We keep hearing from people who work on 13 and 14 inch laptops at home and in cafés: the machine gets hot, the fans howl, and the cooling pads on sale are too bulky to carry. I'd like us to make a laptop cooling pad that goes in the bag with the computer. Think of laptops 300 to 330 mm wide and 220 to 235 mm deep. With hands leaning on the keyboard, call it 35 N spread over the pad, and it shouldn't sag more than 2 mm. It mustn't stick out past the sides of the narrowest laptop. Tilt the keyboard somewhere between 5 and 15 degrees, without the laptop sliding off. It also shouldn't creep about on the desk or mark it.

It should move at least 50 m³/h of air, as rated in free air, and run from one ordinary USB-A port: 5 V, 500 mA at most. The lead has to reach halfway along either side of the laptop. No opening over or under moving blades may be wider than 8 mm. Packed, I want it no more than 130 mm deep and 50 mm thick, and under 500 g without the lead. Opening or packing it should take less than 10 N at the edge you pull, and it has to stay packed in a bag without a strap.

This is a cheap product, and we plan on 50,000 a year. We're a normal consumer accessories maker: moulding, die casting, extrusion, machining, presswork, die cutting, painting and plating, plus hand assembly, and the usual catalogue suppliers for electrical parts and hardware.

The designer's answer:

**What the brief fixes**

The deck must support a body at least 300 mm wide and 220 mm deep, yet pack to 130 mm. Of the 35 N, I take half on the front of the deck and half on the rear. At 9.5° of tilt the load pushes 35 × sin 9.5° = 5.8 N toward the user. The electrical budget is 5 × 0.5 = 2.5 W.

**Getting 230 mm of deck into 130 mm**

1. *Two equal halves, hinged across the middle.* Each is 292 mm wide and 115 mm deep. A one-piece deck with folding legs stays 230 mm deep and fails the packed size. The width stays inside a 300 mm laptop.

2. *The front half folds underneath.* Folding the top faces together would leave the fans on the outside of the pack. Folded under, the front panel covers them.

3. *The hinge axis sits low, 16.4 mm under the top face.* The fans, guards and screws reach 20.2 mm below the deck's underside. An axis at the underside would bring the two undersides together. The low axis leaves about 30 mm between them at the joint.

**Air within the port's budget**

4. *Two 80 × 80 × 15 mm fans, 5 V and 0.18 A each.* Together they are rated at 64 m³/h and draw 0.36 A. One gives only 32 m³/h. A single 120 mm fan does not fit in a 115 mm panel. The fans hang under the rear panel, with their centres 120 mm apart, and blow upward.

5. *Grilles pierced in the deck.* Three rings of 6 mm arc slots leave about 1,900 mm² open over the blades, roughly half the blade annulus. Stock wire guards cover the inlets, with 5.9 mm between rings. Straight 4 mm slots open the rest of the deck.

6. *A gap under the laptop.* Two 1.5 mm domes at the rear corners hold a flat laptop off the grilles. At 2 mm they would leave the pack only 0.2 mm inside its thickness limit. The screws are countersunk and stand 0.35 mm proud, below the 0.5 mm ribs. A pan head, about 2.4 mm high, would lift the laptop off the domes.

**Tilt, desk clearance and the leg**

7. *9.5° of slope.* The front bend stands on rubber, 1.8 mm off the desk, so the slope sets the height of the joint. The front fan screws then clear the desk by 2.2 mm. At 8° their tips would be 1 mm below it, and at 10° the pack would be 51.2 mm thick. A 25 mm fan would put the screws through the desk even at 11°.

8. *The rear panel bends down into its own leg,* with a 33 mm flat and a 9 mm sole for two rubber feet. These reach 1.5 mm past the sole's flat, because the folded front bend lands at its very end; centred on the sole, they would miss it by 0.5 mm. Two 30 mm wide props, cut from the joint flange, hold up the middle. Their ends are turned back into 3 mm toes, each with a strip of rubber below. Rubber at the rear alone would leave about three quarters of an even load on bare metal, so two more feet sit just behind the front bend. They are 26 mm further in than the rear pair, to pass it when folded.

9. *A front lip 5.5 mm above the deck* is there to stop the laptop sliding.

**Sheet that is stiff and light enough**

10. *Aluminium 5052-H32, 1.5 mm.* The weakest row of the front deck keeps 292 − 3 × 74 = 70 mm of metal. With 17.5 N spread over a 115 mm span, the moment is 17.5 × 115 / 8 = 252 N·mm. The stress is 252 / (70 × 1.5² / 6) = 9.6 MPa, against a yield near 160 MPa. Taking that row's section for the whole span gives 0.25 mm of sag. The rear deck keeps more metal in its worst row.

11. *Steel and plastic lose.* Steel of equal stiffness is about 1.04 mm thick and weighs twice as much, adding some 300 g and breaking the 500 g limit. Plain ABS would need about 4.7 mm, which thickens the pack; ribs would sit in the air path.

**A hinge that stops, holds and needs no latch**

12. *Knuckles curled from the panels themselves.* Separate hinges would add pieces and rivets. Each joint flange leans back 6.5°, which centres both panels' curls on one axis under the joint.

13. *The flange bends are the open stop.* They butt 13.4 mm above the axis when the decks are level, so the joint cannot drop past level.

14. *Coiled spring pins, 3 × 40 mm, give the friction.* They are 3.15 to 3.35 mm across when free, in 3 mm bores. Each pin grips 22 mm of front knuckle and 17.6 mm of rear knuckle, so it stays in the front one and turns in the rear one. I estimate 0.17 N·m a hinge. The front panel's weight gives only 1.1 N × 56 mm = 0.06 N·m.

**Making it at 50,000 a year**

- Rear and front panels: each in its own progressive die, which pierces, embosses, trims, curls, bends and cuts off. The volume suits dies, but their cost has still to be quoted. They ask for one thickness, inside bend radii of one thickness, and blended embosses. The rear die also countersinks the screw holes.
- Feet, four wide ones and two strips for the props: cut from 2 mm adhesive-backed EPDM sheet on a steel-rule die.
- Bought: fans, guards, spring pins, M3 × 22 countersunk screws, M3 nuts with captive toothed washers, 3.5 × 1.35 mm barrel socket, heat-shrink sleeves and a 0.5 m USB lead.

**Assembly, with the fans in before the hinge closes**

1. Fit the socket in the rear leg, where two flats stop it turning, and tighten its nut.
2. Pass each fan behind the prop toes and seat it under its grille.
3. Drop in the screws from above, then add guards and nuts.
4. Thread the sleeves on the fan leads, solder the leads in parallel to the socket tags and shrink the sleeves over the joints.
5. Line up the knuckles and press in the greased pins from both sides.
6. Stick on the feet, run the fans, lay the lead behind them, with its one wide bend under the left fan, and fold.

**Check against the brief**

- Laptop size: met. A 220 mm deep laptop reaches past the domes; a 235 mm one overhangs the rear by about 7 mm.
- 35 N with 2 mm sag: met by hand calculation, 0.25 mm under an even load. If the side ribs took the whole front load, the two 19 mm strips beside the slots would sag 0.46 mm. The front edge spans 180 mm between its feet. With 10 mm of deck the lip has a section of about 89 mm⁴, so this adds 5 × 0.03 × 180⁴ / (384 × 70,000 × 89) = 0.07 mm. The joint edge hangs between knuckles 261 mm apart; even with the lip's section, shallower than its own, it adds 0.29 mm.
- Width inside the laptop: met, 292 mm.
- Tilt: met, 9.5°.
- Laptop stays on: to be tested. A deeply bevelled front edge could ride over the low lip; the deck would then need grip strips, which aren't in the model yet.
- Desk grip and marking: to be tested. The pad stands on six rubber feet, with its metal 1.8 mm off the desk. The front and prop pairs touch only along an edge, so their squash under load needs measuring too.
- Air: met as rated, 64 m³/h. Flow through the grilles is to be tested.
- USB: met as rated, 0.36 A. The starting current is to be tested.
- Lead reach: met, 0.5 m. Half the width plus half the depth of the largest laptop is about 283 mm, and passing the plugs' grips adds 2 × (22 + 28) = 100 mm.
- Openings at the blades: met, 6 mm above and 5.9 mm below.
- Packed depth: met, about 119 mm over the knuckles and the socket's collar.
- Packed thickness: met as drawn, 49.3 mm over lip and domes. The panels fold to 4.75° from parallel, so the lip reaches 16.42 + 115 × sin 4.75° + 21.92 × cos 4.75° = 47.8 mm below the rear deck's top face, and the domes add 1.5 mm. The 0.7 mm to spare is to be checked on folded samples, as leg, lip and rubber all vary; their tolerances must be added up before release.
- Mass: met, about 433 g without the lead.
- Folding force: to be tested. The estimate, friction plus the panel's weight, is 0.40 N·m / 113 mm = 3.5 N.
- Staying packed: to be tested. Estimated friction is over five times the front panel's weight moment, but under twice that of the rear half with its fans, about 3.1 N × 60 mm = 0.19 N·m. If the pack opens, the hinges must be made stiffer, within the 10 N.
- Cost: not costed.

Other weak spots: the open stop may yield from about 27 N at the front edge if the pad is held in the air, an estimate still to be tested; until then the leaflet must forbid lifting the pad with a laptop on it. The hinge can pinch fingers, so the leaflet must show the pad opened by its outer edges and pressed shut from outside, with no fingers between the panels. The folded panel lands only 1.5 mm inside the edge of the feet. The prop feet stick to just 3 mm of toe, so their hold needs a peel test. The domes stretch the sheet hard, so their thinning needs a die trial.

design.py (build123d, millimetres) builds the pieces and their assembly, and ends with product, the parts list, where each made piece names the folder of its shop programs. Its other words: bodies: what moves as one, the first standing still; joins: how the copies of a body hold; joints: a tree, each at 0 in the pose drawn; holds_by: the pair that keeps a setting, or hand, or load; lifted: off the floor for this move; flexible: thin and springy; stops: copies that meet at the end of a range; cables: drawn only; order: each copy with the way it comes from, and how far; show: about six seconds of the product at work; beside: lies by the product; carries: the load of its use; yearly: how many are made in a year; spec: the ratings, loads, sizes and flows of such a product.

FILE: design.py
"""Folding laptop cooling pad: two stamped aluminium panels on curled hinges, with two 5 V fans."""
from math import asin, cos, degrees, hypot, radians, sin, tan

from build123d import *


# Panels. Each has its origin on the top face at the middle of the joint, and its deck runs along +y.
WIDTH, DEPTH = 292, 115
T = 1.5  # sheet
R = 1.5  # inside radius of the bends
RO = R + T
SLOPE = 9.5  # of the deck; keeps the front fan nuts off the desk, and the pack thin
RAKE = 1  # of the rear leg, inward, so that one stroke bends its sole
STOP_H = 7  # front lip that holds the laptop, over the underside
SOLE = 9  # flat of the lip under the rear leg
CORNER = 2  # radius of the blank's corners

# Straight slots
SLOT_W, SLOT_PITCH = 4, 8
FRONT_SLOT_L, FRONT_SLOT_Y, FRONT_ROWS = 74, 12, 12
FRONT_COLUMNS, COLUMN_PITCH = 3, 90
REAR_ROWS, REAR_SLOT_X = 7, 134  # centre of the outer ends
REAR_SLOT_R = 44  # the other ends lie on this circle round a fan

# Grilles
FAN_X, FAN_Y = 60, 48
ARC_RADII, ARC_W, BRIDGE = (15, 25, 35), 6, 6
HUB_HOLE, HUB_HOLE_R = 4, 7

# Embosses, by their size halfway up the wall; their blends are the hollow radius and the round one
RIB_W, RIB_H, RIB_SLOPE, RIB_BLENDS = 3.5, 0.5, 30, (1.5, 1.5)
LONG_RIB_L, LONG_RIB_PITCH, LONG_RIB_PAIRS, LONG_RIB_Y = 40.5, 62.5, 4, 101
SIDE_RIB_L, SIDE_RIB_X = 9.5, 136.5
DOME_D, DOME_H, DOME_SLOPE, DOME_BLENDS = 10, 1.5, 40, (1, 5)
DOME_X, DOME_Y = 132, 98

# Hinge. The flanges butt at their bends and lean apart, which centres both curls under the joint.
LEAN, FLANGE = 6.5, 7.5  # angle and flat length of the joint flanges
EYE, CURL = 3, 295  # bore and wrap of a knuckle, sized in the die to the H12 hole of the spring pin
KNUCKLE_L, KNUCKLE_INSET, KNUCKLE_GAP = 22, 4.5, 0.4
PROP_X, TOE = (50, 80), 3  # two tongues of the rear flange, turned back at the end, stand on rubber under their toes

# Hinge pins: ISO 8751 light coiled spring pins, 3.15 to 3.35 across when free. Each stays in the front knuckle and
# turns stiffly in the rear one, where it is shorter: about 0.17 Nm a hinge keeps the pad shut.
PIN_D, PIN_L, PIN_WALL, PIN_TIP = EYE + 0.02, 40, 0.4, 0.9

# Fan: standard 80 mm frame with its 71.5 screw square, 15 deep
FAN_S, FAN_P, FAN_HOLE, FAN_CORNER = 80, 71.5, 4.3, 3.5
FAN_T, FAN_BORE, FAN_HUB, FAN_BLADES = 15, 76.4, 35, 7
STRUT_W, STRUT_H, BEARING_D = 4, 2.4, 9
SEAL_D, SEAL_T = 27, 0.1  # foil that keeps the oil in the bearing
LEAD_D, LEAD_X, LEAD_Z = 1.2, 26, 4  # the leads leave the frame beside a corner
SLEEVE_L, SLEEVE_WALL, SLEEVE_GRIP, SLEEVE_PINCH = 8, 0.3, 2, 0.04  # heat-shrink over each soldered tag

# Stock wire finger guard for an 80 mm fan
WIRE, WELD_SET, RING_RADII = 1.6, 0.3, (8, 15.5, 23, 30.5, 38)
LEG_R, LOOP_R, LOOP, TAIL = 14, 3, 190, 4  # bend of a leg; radius, wrap and tail of its eyes

# DIN 965 M3 x 22 screws in ISO 273 clearance holes, and M3 nuts with a captive toothed washer
SCREW_D, SCREW_HEAD = 3, 5.6  # the countersinks take the head's whole cone; its rim stays lower than the ribs
CROSS_L, CROSS_W, CROSS_DEEP = 3.2, 0.7, 1.7
SCREW_L, SCREW_LAND, SCREW_HOLE = 22, 0.35, 3.4
NUT_AF, NUT_H, NUT_WASHER_D, NUT_WASHER_H = 5.5, 3, 7.5, 0.6  # as tightened

# Barrel socket 3.5 x 1.35 with an M8 x 0.75 neck, for the USB power lead
SOCKET_DOWN, SOCKET_PLAY = 11, 0.2  # in the middle of the rear leg, from its bend
NECK_D, NECK_FLATS, NECK_L = 8, 7.3, 12
COLLAR_D, COLLAR_H, MOUTH_D, MOUTH_DEEP, CONTACT_D = 10.2, 1.5, 3.9, 9, 1.3
SOCKET_NUT_AF, SOCKET_NUT_H, SOCKET_NUT_Z = 10, 2, 2
TAG_W, TAG_T, TAG_L, TAG_PITCH, TAG_EYE, TAG_EYE_Z = 1.6, 0.3, 5, 2.6, 0.9, 3.25

# Power lead: USB type A to a 3.5 x 1.35 barrel plug, centre plus. It is unplugged, and stowed behind the fans.
USB_SHELL, USB_SLOT, USB_GRIP = (12, 4.5, 12), (11.4, 1.95, 9), (16, 8, 28)  # width, height and length
BARREL_D, BARREL_BORE, BARREL_L, BARREL_GRIP_D, BARREL_GRIP_L = 3.5, 1.35, 9, 7, 22
USB_X, USB_Y, BARREL_X, BARREL_Y = 90, 90, 114, 102  # where the cord leaves each plug
CORD_D, BIGHT_R, BIGHT_X = 3, 15, -85  # the cord turns once, under the left fan, on five times its diameter

# Rubber feet. The rear pair runs on past the flat of the sole, to catch the folded front bend.
FOOT_L, FOOT_W, FOOT_T, FOOT_X, FOOT_PAST = 21, 8, 2, 116, 1.5
FRONT_FOOT_X, FRONT_FOOT_INSET = 90, 1  # clear of the rear pair when folded; behind the front bend

# Worked out from the sizes above
SIDES = (-1, 1)
STANDING, HANGING = (Align.CENTER, Align.CENTER, Align.MIN), (Align.CENTER, Align.CENTER, Align.MAX)
SIN_S, COS_S = sin(radians(SLOPE)), cos(radians(SLOPE))
SIN_L, COS_L = sin(radians(LEAN)), cos(radians(LEAN))
BEND_Z = (RO + FOOT_T) * COS_S - FRONT_FOOT_INSET * SIN_S  # centre of the front bend over the desk, on its feet
JOINT_Z = BEND_Z + (DEPTH - RO) * SIN_S - R * COS_S  # top of the joint over the desk
LEG = (JOINT_Z + (DEPTH - RO) * SIN_S - RO * COS_S - RO - FOOT_T) / cos(radians(SLOPE - RAKE))  # flat of the rear leg
AXIS = RO + (RO * (1 - COS_L) + EYE / 2) / SIN_L  # hinge axis under the top face
TONGUE = (AXIS - RO) * COS_L - RO * SIN_L  # flat of the flange up to a curl
FLANGE_PLANE = Plane((0, RO * (1 - COS_L), -RO * (1 + SIN_L)), x_dir=(1, 0, 0), z_dir=(0, COS_L, SIN_L))
KNEE = Location((0, DEPTH - RO, -RO), (-RAKE, 0, 0))  # centre of the rear leg's bend
LEG_PLANE = Plane(KNEE * Plane((0, RO, -SOCKET_DOWN), x_dir=(-1, 0, 0), z_dir=(0, 1, 0)).location)
DECK = Location((0, 0, JOINT_Z), (SLOPE, 0, 0))
PROP = (DECK * FLANGE_PLANE.location * Pos(0, 0, RO)).position.Z / cos(radians(SLOPE + LEAN)) - RO - FOOT_T  # flat up to a heel
FRONT_KNUCKLE_X = (WIDTH / 2 - KNUCKLE_INSET - KNUCKLE_L, WIDTH / 2 - KNUCKLE_INSET)
REAR_KNUCKLE_X = tuple(x - KNUCKLE_L - KNUCKLE_GAP for x in FRONT_KNUCKLE_X)
SWING, AXIS_Z = hypot(DEPTH - RO, AXIS + R), JOINT_Z - AXIS * COS_S
FOLD = 180 - degrees(asin((AXIS_Z - BEND_Z) / SWING) + asin((AXIS_Z + RO) / SWING))  # the front bend meets the feet
LEG_REACH = FAN_P / 2 ** 0.5 - LEG_R + LOOP_R  # straight of a guard leg


def row(count, pitch, middle=0):
    return [middle + (i - (count - 1) / 2) * pitch for i in range(count)]


def setback(angle):
    """From a corner of the sheet's middle line to where a bend of this angle begins."""
    return (R + T / 2) * tan(radians(angle / 2))


def arc_half_angle(radius):
    """To the end centres of an arc slot, so that the diagonal bridges have one width."""
    return 45 - degrees(asin((BRIDGE + ARC_W) / 2 / radius))


def rear_slots():
    """Left end centre, right end centre and y of each straight slot beside the grilles."""
    for y in row(REAR_ROWS, SLOT_PITCH):
        clear = (REAR_SLOT_R ** 2 - y ** 2) ** 0.5
        for x0, x1 in ((-REAR_SLOT_X, -FAN_X - clear), (clear - FAN_X, FAN_X - clear), (FAN_X + clear, REAR_SLOT_X)):
            yield x0, x1, FAN_Y + y


FANS = [(side * FAN_X, FAN_Y) for side in SIDES]
FAN_HOLES = [(x, y) for x in row(2, FAN_P) for y in row(2, FAN_P)]
SCREWS = [(fx + x, fy + y) for fx, fy in FANS for x, y in FAN_HOLES]
DOMES = [(side * DOME_X, DOME_Y) for side in SIDES]
LONG_RIBS = [(x, y) for x in row(LONG_RIB_PAIRS, LONG_RIB_PITCH) for y in row(2, SLOT_PITCH, LONG_RIB_Y)]
FRONT_SLOTS = [(x, FRONT_SLOT_Y + i * SLOT_PITCH) for i in range(FRONT_ROWS) for x in row(FRONT_COLUMNS, COLUMN_PITCH)]
SIDE_RIBS = [(side * SIDE_RIB_X, FRONT_SLOT_Y + (i + 0.5) * SLOT_PITCH) for side in SIDES for i in range(FRONT_ROWS - 1)]


def bent_panel(far_edge, knuckle_x, props=False):
    """Deck with its joint flange and knuckles; far_edge holds the further corners of the sheet's middle line."""
    corner = Vector(RO - setback(90 + LEAN), -T / 2)
    with BuildPart() as panel:
        with BuildSketch(Plane.YZ):
            with BuildLine():
                FilletPolyline(corner + Vector(SIN_L, -COS_L) * FLANGE / 2, corner, *far_edge, radius=R + T / 2)
            trace(line_width=T)
        extrude(amount=WIDTH / 2, both=True)
        tip = panel.faces().sort_by_distance((0, *far_edge[-1]))[0]
        fillet(tip.edges().sort_by(SortBy.LENGTH)[:2], CORNER)

        with BuildSketch(FLANGE_PLANE) as flange:
            Rectangle(WIDTH, FLANGE, align=(Align.CENTER, Align.MIN))
            for (x0, x1), length in [(knuckle_x, TONGUE)] + [(PROP_X, PROP)] * props:
                with GridLocations(x0 + x1, 0, 2, 1):
                    Rectangle(x1 - x0, length, align=(Align.CENTER, Align.MIN))
            fillet(flange.vertices().group_by(Axis.Y)[1], CORNER)
        extrude(amount=T)

        curl_plane = Plane((0, 0, -AXIS), x_dir=(1, 0, 0), z_dir=(0, SIN_L, -COS_L))
        with BuildSketch(curl_plane):
            with Locations(*[(side * sum(knuckle_x) / 2, -(EYE + T) / 2) for side in SIDES]):
                Rectangle(KNUCKLE_L, T)
        revolve(axis=Axis((0, 0, -AXIS), (-1, 0, 0)), revolution_arc=CURL)
    return panel.part


def prop_heel():
    """The square bend and toe at the end of a prop, about the bend's centre; the prop comes along +y."""
    width = PROP_X[1] - PROP_X[0]
    with BuildPart() as end:
        with BuildSketch(Plane.XZ.offset(-R)):
            Rectangle(width, TOE, align=(Align.CENTER, Align.MIN))
            fillet(vertices().group_by(Axis.Y)[-1], CORNER)
        extrude(amount=-T)
        revolve(end.faces().sort_by(Axis.Z)[0], Axis.X, -90)
    return end.part


def bump(length, width, height, slope, root, crown):
    """A blended rib or dome on a patch of sheet."""
    def outline(more):
        return SlotOverall(length + more, width + more) if length > width else Circle((width + more) / 2)

    run = height / tan(radians(slope))
    with BuildPart() as form:
        with BuildSketch():
            outline(run + root)
        extrude(amount=-T / 2)
        with BuildSketch():
            outline(run)
        extrude(amount=height, taper=90 - slope)
        fillet(form.faces().filter_by(Plane.XY).sort_by(Axis.Z)[1].inner_wires()[0].edges(), root)
        fillet(form.edges().group_by(Axis.Z)[-1], crown)
    return form.part


def emboss(length, width, height, slope, blends):
    """What a rib or dome adds on top of the deck, and what it takes away one thickness lower."""
    return bump(length, width, height, slope, *blends), Pos(0, 0, -T) * bump(length, width, height, slope, *blends[::-1])


def make_rear_panel():
    at_knee, at_heel = setback(90 + RAKE), setback(90 + SLOPE - RAKE)
    knee = Vector(DEPTH - RO + at_knee, -T / 2)
    heel = knee + Vector(0, -1).rotate(Axis.Z, -RAKE) * (at_knee + LEG + at_heel)
    toe = heel + Vector(-COS_S, SIN_S) * (at_heel + SOLE)
    blank = bent_panel([(point.X, point.Y) for point in (knee, heel, toe)], REAR_KNUCKLE_X, props=True)
    rib, dome = emboss(LONG_RIB_L, RIB_W, RIB_H, RIB_SLOPE, RIB_BLENDS), emboss(DOME_D, DOME_D, DOME_H, DOME_SLOPE, DOME_BLENDS)
    prop_end = prop_heel()
    with BuildSketch() as grille:
        for radius in ARC_RADII:
            half = arc_half_angle(radius)
            with BuildLine(mode=Mode.PRIVATE):
                arc = CenterArc((0, 0), radius, -half, 2 * half)
            with PolarLocations(0, 4):
                SlotArc(arc, ARC_W)
        with PolarLocations(HUB_HOLE_R, 4):
            Circle(HUB_HOLE / 2)
    with BuildPart() as panel:
        add(blank)
        with Locations(*[FLANGE_PLANE.location * Pos(side * sum(PROP_X) / 2, PROP, RO) for side in SIDES]):
            add(prop_end)
        with BuildSketch():
            with Locations(*FANS):
                add(grille.sketch)
            for x0, x1, y in rear_slots():
                with Locations(((x0 + x1) / 2, y)):
                    SlotCenterToCenter(x1 - x0, SLOT_W)
        extrude(amount=-T, mode=Mode.SUBTRACT)
        with Locations(*SCREWS):
            CounterSinkHole(SCREW_HOLE / 2, SCREW_HEAD / 2, T, counter_sink_angle=90)
        with BuildSketch(LEG_PLANE):  # two flats keep the socket from turning
            Circle((NECK_D + SOCKET_PLAY) / 2)
            Rectangle(2 * NECK_D, NECK_FLATS + SOCKET_PLAY, mode=Mode.INTERSECT)
        extrude(amount=-T, mode=Mode.SUBTRACT)
        for (top, hollow), places in ((rib, LONG_RIBS), (dome, DOMES)):
            with Locations(*places):
                add(top)
                add(hollow, mode=Mode.SUBTRACT)
    return panel.part


def make_front_panel():
    blank = bent_panel([(DEPTH - T / 2, -T / 2), (DEPTH - T / 2, STOP_H - T)], FRONT_KNUCKLE_X)
    top, hollow = emboss(SIDE_RIB_L, RIB_W, RIB_H, RIB_SLOPE, RIB_BLENDS)
    with BuildPart() as panel:
        add(blank)
        with BuildSketch():
            with Locations(*FRONT_SLOTS):
                SlotOverall(FRONT_SLOT_L, SLOT_W)
        extrude(amount=-T, mode=Mode.SUBTRACT)
        with Locations(*SIDE_RIBS):
            add(top)
            add(hollow, mode=Mode.SUBTRACT)
    return panel.part


def make_hinge_pin():
    # Its two and a quarter coils are drawn as one wall, closed down until it just bites into the knuckles
    with BuildPart() as pin:
        Cylinder(PIN_D / 2, PIN_L, align=HANGING)
        chamfer(pin.edges().filter_by(GeomType.CIRCLE), PIN_TIP, PIN_WALL / 2, reference=pin.faces().filter_by(GeomType.CYLINDER)[0])
        Hole(PIN_D / 2 - PIN_WALL)
    return pin.part


def make_guard():
    """Rings welded on two V-shaped legs, whose eyes lie over the fan's holes."""
    with BuildPart() as guard:
        with BuildLine() as path:
            bend = CenterArc(((LEG_R - LOOP_R) * 2 ** 0.5, 0), LEG_R, 135, 90)
            for side in SIDES:
                arm = PolarLine(bend @ (side < 0), LEG_REACH, side * 45)
                eye = JernArc(arm @ 1, arm % 1, LOOP_R, -side * LOOP)
                PolarLine(eye @ 1, TAIL, direction=eye % 1)
        with BuildSketch(Plane(path.wire() @ 0, z_dir=path.wire() % 0)):
            Circle(WIRE / 2)
        sweep(path=path.wire())
        mirror(about=Plane.YZ)
        with Locations((0, 0, WELD_SET - WIRE)):
            for radius in RING_RADII:
                Torus(radius, WIRE / 2)
    return guard.part


def make_foot():
    with BuildPart() as foot:
        with BuildSketch():
            SlotOverall(FOOT_L, FOOT_W)
        extrude(amount=FOOT_T)
    return foot.part


def make_prop_foot():
    """A strip that covers the flat of a prop's toe."""
    with BuildPart() as foot:
        Box(PROP_X[1] - PROP_X[0] - 2 * CORNER, TOE, FOOT_T)
    return foot.part


def make_fan_frame():
    """The outlet face, with the struts, lies on z = 0."""
    with BuildPart() as frame:
        with BuildSketch():
            RectangleRounded(FAN_S, FAN_S, FAN_CORNER)
            Circle(FAN_BORE / 2, mode=Mode.SUBTRACT)
            with Locations(*FAN_HOLES):
                Circle(FAN_HOLE / 2, mode=Mode.SUBTRACT)
        extrude(amount=FAN_T)
        with BuildSketch():
            Circle(FAN_HUB / 2)
            for angle in (-45, 45):
                Rectangle(FAN_S, STRUT_W, rotation=angle)
        extrude(amount=STRUT_H)
        Cylinder(SEAL_D / 2, 4 * SEAL_T, mode=Mode.SUBTRACT)
        Cylinder(BEARING_D / 2, STRUT_H, mode=Mode.SUBTRACT)
    return frame.part


def make_fan_seal():
    with BuildPart() as seal:
        with BuildSketch(Plane.XY.offset(SEAL_T)):
            Circle(SEAL_D / 2)
        extrude(amount=SEAL_T)
    return seal.part


def make_fan_rotor():
    low, high, tip = STRUT_H + 0.4, FAN_T - 1, FAN_BORE / 2 - 1
    with BuildPart() as blade:
        for radius, pitch in ((FAN_HUB / 2 - 2, 45), (tip + 2, 22)):
            c, s = cos(radians(pitch)), sin(radians(pitch))
            half = 0.42 * (high - low) / s
            with BuildSketch(Plane((radius, 0, (low + high) / 2), (0, c, s), (1, 0, 0))):
                with BuildLine():
                    ThreePointArc((-half, 0), (0, half / 10 + 1), (half, 0))
                    ThreePointArc((half, 0), (0, half / 10), (-half, 0))
                make_face()
        loft()
        Cylinder(tip, 2 * high, mode=Mode.INTERSECT)
    with BuildPart() as rotor:
        with Locations((0, 0, (low + high) / 2)):
            Cylinder(FAN_HUB / 2, high - low)
        fillet(rotor.edges().group_by(Axis.Z)[-1], 0.5)
        with PolarLocations(0, FAN_BLADES):
            add(blade.part)
    return rotor.part


def make_screw():
    with BuildPart() as screw:
        with BuildSketch(Plane.XZ):
            Polygon((0, 0), (0, -SCREW_L), (SCREW_D / 2, -SCREW_L), (SCREW_D / 2, (SCREW_D - SCREW_HEAD) / 2 - SCREW_LAND),
                    (SCREW_HEAD / 2, -SCREW_LAND), (SCREW_HEAD / 2, 0), align=None)
        revolve(axis=Axis.Z)
        for plane in (Plane.XZ, Plane.YZ):
            with BuildSketch(plane):
                Polygon((-CROSS_L / 2, 0), (-CROSS_W, -CROSS_DEEP), (CROSS_W, -CROSS_DEEP), (CROSS_L / 2, 0), align=None)
            extrude(amount=CROSS_W / 2, both=True, mode=Mode.SUBTRACT)
    return screw.part


def make_nut():
    # The washer's teeth, which lock the nut on the guard's eye, are left off
    with BuildPart() as nut:
        with BuildSketch():
            RegularPolygon(NUT_AF / 2, 6, major_radius=False)
        extrude(amount=-NUT_H)
        Cylinder(NUT_WASHER_D / 2, NUT_WASHER_H, align=HANGING)
        Hole(SCREW_D / 2)
    return nut.part


def make_socket_body():
    with BuildPart() as body:
        with BuildSketch():
            Circle(NECK_D / 2)
            Rectangle(2 * NECK_D, NECK_FLATS, mode=Mode.INTERSECT)
        extrude(amount=-NECK_L)
        Cylinder(COLLAR_D / 2, COLLAR_H, align=STANDING)
        chamfer(body.edges().group_by(Axis.Z)[-1], 0.5)
        with Locations((0, 0, COLLAR_H)):
            Hole(MOUTH_D / 2, MOUTH_DEEP)
    return body.part


def make_socket_contacts():
    """Centre pin, and the solder tags of pin (plus), sleeve (minus) and the unused break contact."""
    with BuildPart() as contacts:
        with Locations((0, 0, COLLAR_H - MOUTH_DEEP)):
            Cylinder(CONTACT_D / 2, MOUTH_DEEP - 1, align=STANDING)
        fillet(contacts.edges().group_by(Axis.Z)[-1], 0.3 * CONTACT_D)
        with Locations(*[(0, y, -NECK_L - TAG_L / 2) for y in row(3, TAG_PITCH)]):
            Box(TAG_W, TAG_T, TAG_L)
        with Locations((0, 0, -NECK_L - TAG_EYE_Z)):
            Cylinder(TAG_EYE / 2, NECK_D, rotation=(90, 0, 0), mode=Mode.SUBTRACT)
    return contacts.part


def make_socket_nut():
    with BuildPart() as nut:
        with BuildSketch(Plane.XY.offset(-SOCKET_NUT_Z)):
            RegularPolygon(SOCKET_NUT_AF / 2, 6, major_radius=False, rotation=30)
            Circle(NECK_D / 2 + 0.02, mode=Mode.SUBTRACT)
        extrude(amount=-SOCKET_NUT_H)
    return nut.part


def make_sleeve():
    """Shrunk tight on the root of a tag, and wider over the solder and the two cores."""
    with BuildPart() as sleeve:
        with BuildSketch():
            SlotOverall(2 * (LEAD_D + SLEEVE_WALL), LEAD_D + 2 * SLEEVE_WALL)
            Rectangle(TAG_W - SLEEVE_PINCH, TAG_T - SLEEVE_PINCH, mode=Mode.SUBTRACT)
        extrude(amount=-SLEEVE_L)
        with BuildSketch(Plane.XY.offset(-SLEEVE_GRIP)):
            SlotOverall(2 * LEAD_D, LEAD_D)
        extrude(amount=-SLEEVE_L, mode=Mode.SUBTRACT)
    return sleeve.part


def make_usb_plug():
    with BuildPart() as grip:
        Box(*USB_GRIP, align=STANDING)
        fillet(grip.edges().filter_by(Axis.Z), USB_GRIP[1] / 4)
    return grip.part


def make_usb_shell():
    with BuildPart() as shell:
        Box(*USB_SHELL, align=STANDING)
        with Locations((0, 0, USB_SHELL[2])):
            Box(*USB_SLOT, align=(Align.CENTER, Align.MIN, Align.MAX), mode=Mode.SUBTRACT)
    return shell.part


def make_barrel_plug():
    with BuildPart() as grip:
        Cylinder(BARREL_GRIP_D / 2, BARREL_GRIP_L, align=STANDING)
        chamfer(grip.edges().group_by(Axis.Z)[0], (BARREL_GRIP_D - CORD_D) / 3)
    return grip.part


def make_barrel():
    with BuildPart() as barrel:
        Cylinder(BARREL_D / 2, BARREL_L, align=STANDING)
        Hole(BARREL_BORE / 2)
    return barrel.part


# Places. The fans hang outlet up, each turned so that its leads leave toward the socket.
FAN_AT = [DECK * Pos(x, y, -T) * Rot(0, 180, 0) * Rot(0, 0, turn) for (x, y), turn in zip(FANS, (0, -90))]
GUARD_AT = [DECK * Pos(x, y, -T - FAN_T - WIRE / 2) for x, y in FANS]
SOCKET_AT = DECK * LEG_PLANE.location
HINGE_AT = DECK * Pos(0, 0, -AXIS)
FOOT_Y = (DECK * KNEE * Pos(0, 0, -LEG)).position.Y + FOOT_PAST - FOOT_W / 2
FRONT_FOOT_Y = DEPTH - RO - FRONT_FOOT_INSET - FOOT_W / 2  # on the front panel

FOOT_AT = [Pos(side * FOOT_X, FOOT_Y, 0) for side in SIDES] + [
    DECK * Rot(0, 0, 180) * Pos(side * FRONT_FOOT_X, FRONT_FOOT_Y, -T - FOOT_T) for side in SIDES]
PROP_FOOT_AT = [DECK * FLANGE_PLANE.location * Pos(side * sum(PROP_X) / 2, PROP + RO + FOOT_T / 2, RO + TOE / 2) * Rot(90, 0, 0)
                for side in SIDES]
USB_AT = Plane((USB_X, USB_Y, USB_GRIP[1] / 2), x_dir=(0, 1, 0), z_dir=(1, 0, 0)).location
BARREL_AT = Plane((BARREL_X, BARREL_Y, BARREL_GRIP_D / 2), x_dir=(0, 1, 0), z_dir=(1, 0, 0)).location
UP = (0, -SIN_S, COS_S)

if __name__ == "__main__":
    pin, foot, prop_foot, screw, nut = make_hinge_pin(), make_foot(), make_prop_foot(), make_screw(), make_nut()
    frame, rotor, seal, guard, sleeve = make_fan_frame(), make_fan_rotor(), make_fan_seal(), make_guard(), make_sleeve()
    assembly = Compound(children=[
        DECK * make_rear_panel(),  # Rear panel-1
        DECK * Rot(0, 0, 180) * make_front_panel(),  # Front panel-1
        *[HINGE_AT * Pos(side * FRONT_KNUCKLE_X[1], 0, 0) * Rot(0, side * 90, 0) * pin for side in SIDES],  # Hinge pin
        *[at * foot for at in FOOT_AT],  # Foot
        *[at * prop_foot for at in PROP_FOOT_AT],  # Prop foot
        *[at * frame for at in FAN_AT],  # Fan frame
        *[at * rotor for at in FAN_AT],  # Fan rotor
        *[at * seal for at in FAN_AT],  # Fan bearing seal
        *[at * guard for at in GUARD_AT],  # Finger guard
        *[DECK * Pos(x, y, SCREW_LAND) * screw for x, y in SCREWS],  # Fan screw
        *[DECK * Pos(x, y, -T - FAN_T - WIRE) * nut for x, y in SCREWS],  # Fan nut
        SOCKET_AT * make_socket_body(),  # Socket body-1
        SOCKET_AT * make_socket_contacts(),  # Socket contacts-1
        SOCKET_AT * Pos(0, 0, SOCKET_NUT_Z - T) * make_socket_nut(),  # Socket nut-1
        *[SOCKET_AT * Pos(0, -pole * TAG_PITCH, -NECK_L) * sleeve for pole in (0, 1)],  # Tag sleeve
        USB_AT * make_usb_plug(),  # USB plug-1
        USB_AT * Pos(0, 0, USB_GRIP[2]) * make_usb_shell(),  # USB plug shell-1
        BARREL_AT * make_barrel_plug(),  # Barrel plug-1
        BARREL_AT * Pos(0, 0, BARREL_GRIP_L) * make_barrel(),  # Barrel plug tip-1
    ])


def lead(fan, side, pole):
    """One core from a fan's frame to its tag: pole 0 is plus, pole 1 minus."""
    start = FAN_AT[fan] * Pos(-LEAD_X, FAN_S / 2, LEAD_Z + pole * LEAD_D)
    out = (start * Pos(0, 1, 0)).position - start.position
    tag, mouth = (SOCKET_AT * Pos(-side * LEAD_D / 2, -pole * TAG_PITCH, -NECK_L - z) for z in (TAG_EYE_Z, SLEEVE_L))
    return {"d": LEAD_D, "finish": ("red plastic", "black plastic")[pole],
            "through": [["rear", start.position, out], ["rear", mouth.position, BACK], ["rear", tag.position, BACK]]}


def cord():
    """The power lead's cord lies on the desk: out from the USB plug, round one wide bight and back to the barrel plug."""
    out, across, back = (-1, 0, 0), (0, 1, 0), (1, 0, 0)
    lay = [(0, USB_Y, out), (BIGHT_X, BARREL_Y - 2 * BIGHT_R, out), (BIGHT_X - BIGHT_R, BARREL_Y - BIGHT_R, across), (BIGHT_X, BARREL_Y, back)]
    on_desk = [["rear", (x, y, CORD_D / 2), way] for x, y, way in lay]
    return {"d": CORD_D, "finish": "black plastic",
            "through": [["rear", USB_AT.position, out], *on_desk, ["rear", BARREL_AT.position, back]]}


def copies(name, count):
    return [f"{name}-{i + 1}" for i in range(count)]


DOWN, BACK = (0, SIN_S, -COS_S), Plane(SOCKET_AT).z_dir
PAST_TOES = (0, sin(radians(SLOPE + LEAN)), -cos(radians(SLOPE + LEAN)))  # along the props
FAN = "axial fan 80 x 80 x 15, 5 V 0.9 W, 2200 rpm, 32 m3/h"
SOCKET = "DC barrel socket, panel 3.5 x 1.35, M8, 12 V 1 A"
PANEL = {"material": "aluminium 5052-H32", "finish": "aluminium"}
POWER_LEAD = "USB power lead, USB-A plug to DC barrel plug 3.5 x 1.35, 0.5 m, 5 V 1 A"

product = {
    "name": "Folding laptop cooling pad with two fans",
    "yearly": 50000,
    "pieces": {
        "Rear panel": {"folder": "rear_panel", **PANEL},
        "Front panel": {"folder": "front_panel", **PANEL},
        "Hinge pin": {"bought": "coiled spring pin ISO 8751 3 x 40, light duty, 3.15 to 3.35 free, greased", "material": "spring steel",
                      "finish": "oiled spring steel", "grams": 1, "flexible": True},
        "Foot": {"folder": "foot", "material": "rubber EPDM", "finish": "black rubber"},
        "Prop foot": {"folder": "prop_foot", "material": "rubber EPDM", "finish": "black rubber"},
        "Finger guard": {"bought": "wire finger guard for 80 mm fans, holes 71.5", "material": "steel", "finish": "nickel", "grams": 15},
        "Fan frame": {"bought": FAN, "material": "pbt, glass-filled", "finish": "black plastic", "grams": 29},
        "Fan rotor": {"bought": FAN, "material": "pbt, glass-filled, on a steel ring magnet", "finish": "black plastic", "grams": 20},
        "Fan bearing seal": {"bought": FAN, "material": "aluminium foil", "finish": "aluminium", "grams": 0.1},
        "Fan screw": {"bought": "countersunk cross-recess screw DIN 965 M3x22", "material": "steel", "finish": "nickel", "grams": 1.2,
                      "threads": [{"male": True, "d": SCREW_D, "pitch": 0.5, "from": [0, 0, -2], "to": [0, 0, -SCREW_L]}]},
        "Fan nut": {"bought": "keps nut M3 with captive toothed lock washer", "material": "steel", "finish": "nickel", "grams": 0.5,
                    "threads": [{"male": False, "d": SCREW_D, "pitch": 0.5, "from": [0, 0, 0], "to": [0, 0, -NUT_H]}]},
        "Socket body": {"bought": SOCKET, "material": "pa6, glass-filled", "finish": "black plastic", "grams": 0.8,
                        "threads": [{"male": True, "d": NECK_D, "pitch": 0.75, "from": [0, 0, -NECK_L], "to": [0, 0, 0]}]},
        "Socket contacts": {"bought": SOCKET, "material": "brass, nickel-plated", "finish": "nickel", "grams": 0.18},
        "Socket nut": {"bought": SOCKET, "material": "brass, nickel-plated", "finish": "nickel", "grams": 0.6,
                       "threads": [{"male": False, "d": NECK_D, "pitch": 0.75, "from": [0, 0, -SOCKET_NUT_Z - SOCKET_NUT_H], "to": [0, 0, -SOCKET_NUT_Z]}]},
        "Tag sleeve": {"bought": "heat-shrink sleeve 3.2/1.6 x 8", "material": "polyolefin", "finish": "black plastic", "grams": 0.03},
        "USB plug": {"bought": POWER_LEAD, "material": "pvc, with a copper cable", "finish": "black plastic", "grams": 9},
        "USB plug shell": {"bought": POWER_LEAD, "material": "steel, nickel-plated", "finish": "nickel", "grams": 1.3},
        "Barrel plug": {"bought": POWER_LEAD, "material": "pvc, with a copper cable", "finish": "black plastic", "grams": 4},
        "Barrel plug tip": {"bought": POWER_LEAD, "material": "brass, nickel-plated", "finish": "nickel", "grams": 0.5},
    },
    "bodies": {"rear": ["Rear panel-1"], "front": ["Front panel-1", *copies("Hinge pin", 2), *copies("Foot", 4)[2:]],
               "left rotor": ["Fan rotor-1"], "right rotor": ["Fan rotor-2"]},
    "joins": [
        *[[pin, "Front panel-1", "press"] for pin in copies("Hinge pin", 2)],
        *[[foot, "Rear panel-1", "glue"] for foot in copies("Foot", 2) + copies("Prop foot", 2)],  # by their own adhesive backing
        *[[foot, "Front panel-1", "glue"] for foot in copies("Foot", 4)[2:]],
        *[[sleeve, "Socket contacts-1", "press"] for sleeve in copies("Tag sleeve", 2)],  # shrunk on
    ],
    "joints": [
        {"name": "fold", "type": "hinge", "on": "rear", "moves": "front", "at": HINGE_AT.position, "axis": [1, 0, 0],
         "range": [0, FOLD], "lifted": True, "holds_by": ["Hinge pin-1", "Rear panel-1"]},
        {"name": "left fan", "type": "hinge", "on": "rear", "moves": "left rotor", "at": FAN_AT[0].position, "axis": DOWN},
        {"name": "right fan", "type": "hinge", "on": "rear", "moves": "right rotor", "at": FAN_AT[1].position, "axis": DOWN},
    ],
    "stops": [{"joint": "fold", "at": 0, "between": ["Front panel-1", "Rear panel-1"]},
              {"joint": "fold", "at": FOLD, "between": ["Front panel-1", "Foot-1"]}],
    # The fans' own leads, hooked through the tags' eyes, soldered and sleeved; only the cores are drawn
    "cables": [*[lead(fan, side, pole) for fan, side in enumerate(SIDES) for pole in (0, 1)], cord()],
    "order": [
        {"put": ["Rear panel-1"]},
        {"put": ["Socket body-1", "Socket contacts-1"], "from": BACK, "travel": 25},
        {"put": ["Socket nut-1"], "from": -BACK, "travel": 20},
        *[{"put": [f"Fan frame-{n}", f"Fan rotor-{n}", f"Fan bearing seal-{n}"], "from": PAST_TOES, "travel": 45} for n in (1, 2)],
        {"put": copies("Fan screw", 8), "from": UP, "travel": 25},
        {"put": copies("Finger guard", 2), "from": DOWN, "travel": 30},
        {"put": copies("Fan nut", 8), "from": DOWN, "travel": 25},
        {"put": copies("Tag sleeve", 2), "from": -BACK, "travel": 10},
        {"put": ["Front panel-1"], "from": (0, -COS_S, -SIN_S), "travel": 20},
        *[{"put": [pin], "from": [side, 0, 0], "travel": 50} for pin, side in zip(copies("Hinge pin", 2), SIDES)],
        {"put": copies("Foot", 4) + copies("Prop foot", 2), "from": [0, 0, -1], "travel": 10},
        {"put": ["USB plug-1", "USB plug shell-1"], "from": [1, 0, 0], "travel": 60},
        {"put": ["Barrel plug-1", "Barrel plug tip-1"], "from": [1, 0, 0], "travel": 60},
    ],
    "beside": ["USB plug-1", "USB plug shell-1", "Barrel plug-1", "Barrel plug tip-1"],
    "show": [{"move": {"left fan": 1800, "right fan": 1800}, "seconds": 3, "steady": True},
             {"move": {"fold": FOLD}, "seconds": 1.5}, {"move": {"fold": 0}, "seconds": 1.5}],
    "carries": [{"on": ["Rear panel-1", "Front panel-1"], "newtons": 40}],
    "spec": {"size": [WIDTH, 2 * DEPTH, None], "grams": 450, "volts": 5, "watts": 1.8,
             "mates": [["Rear panel-1", f"holes {FAN_P}"]]},
}
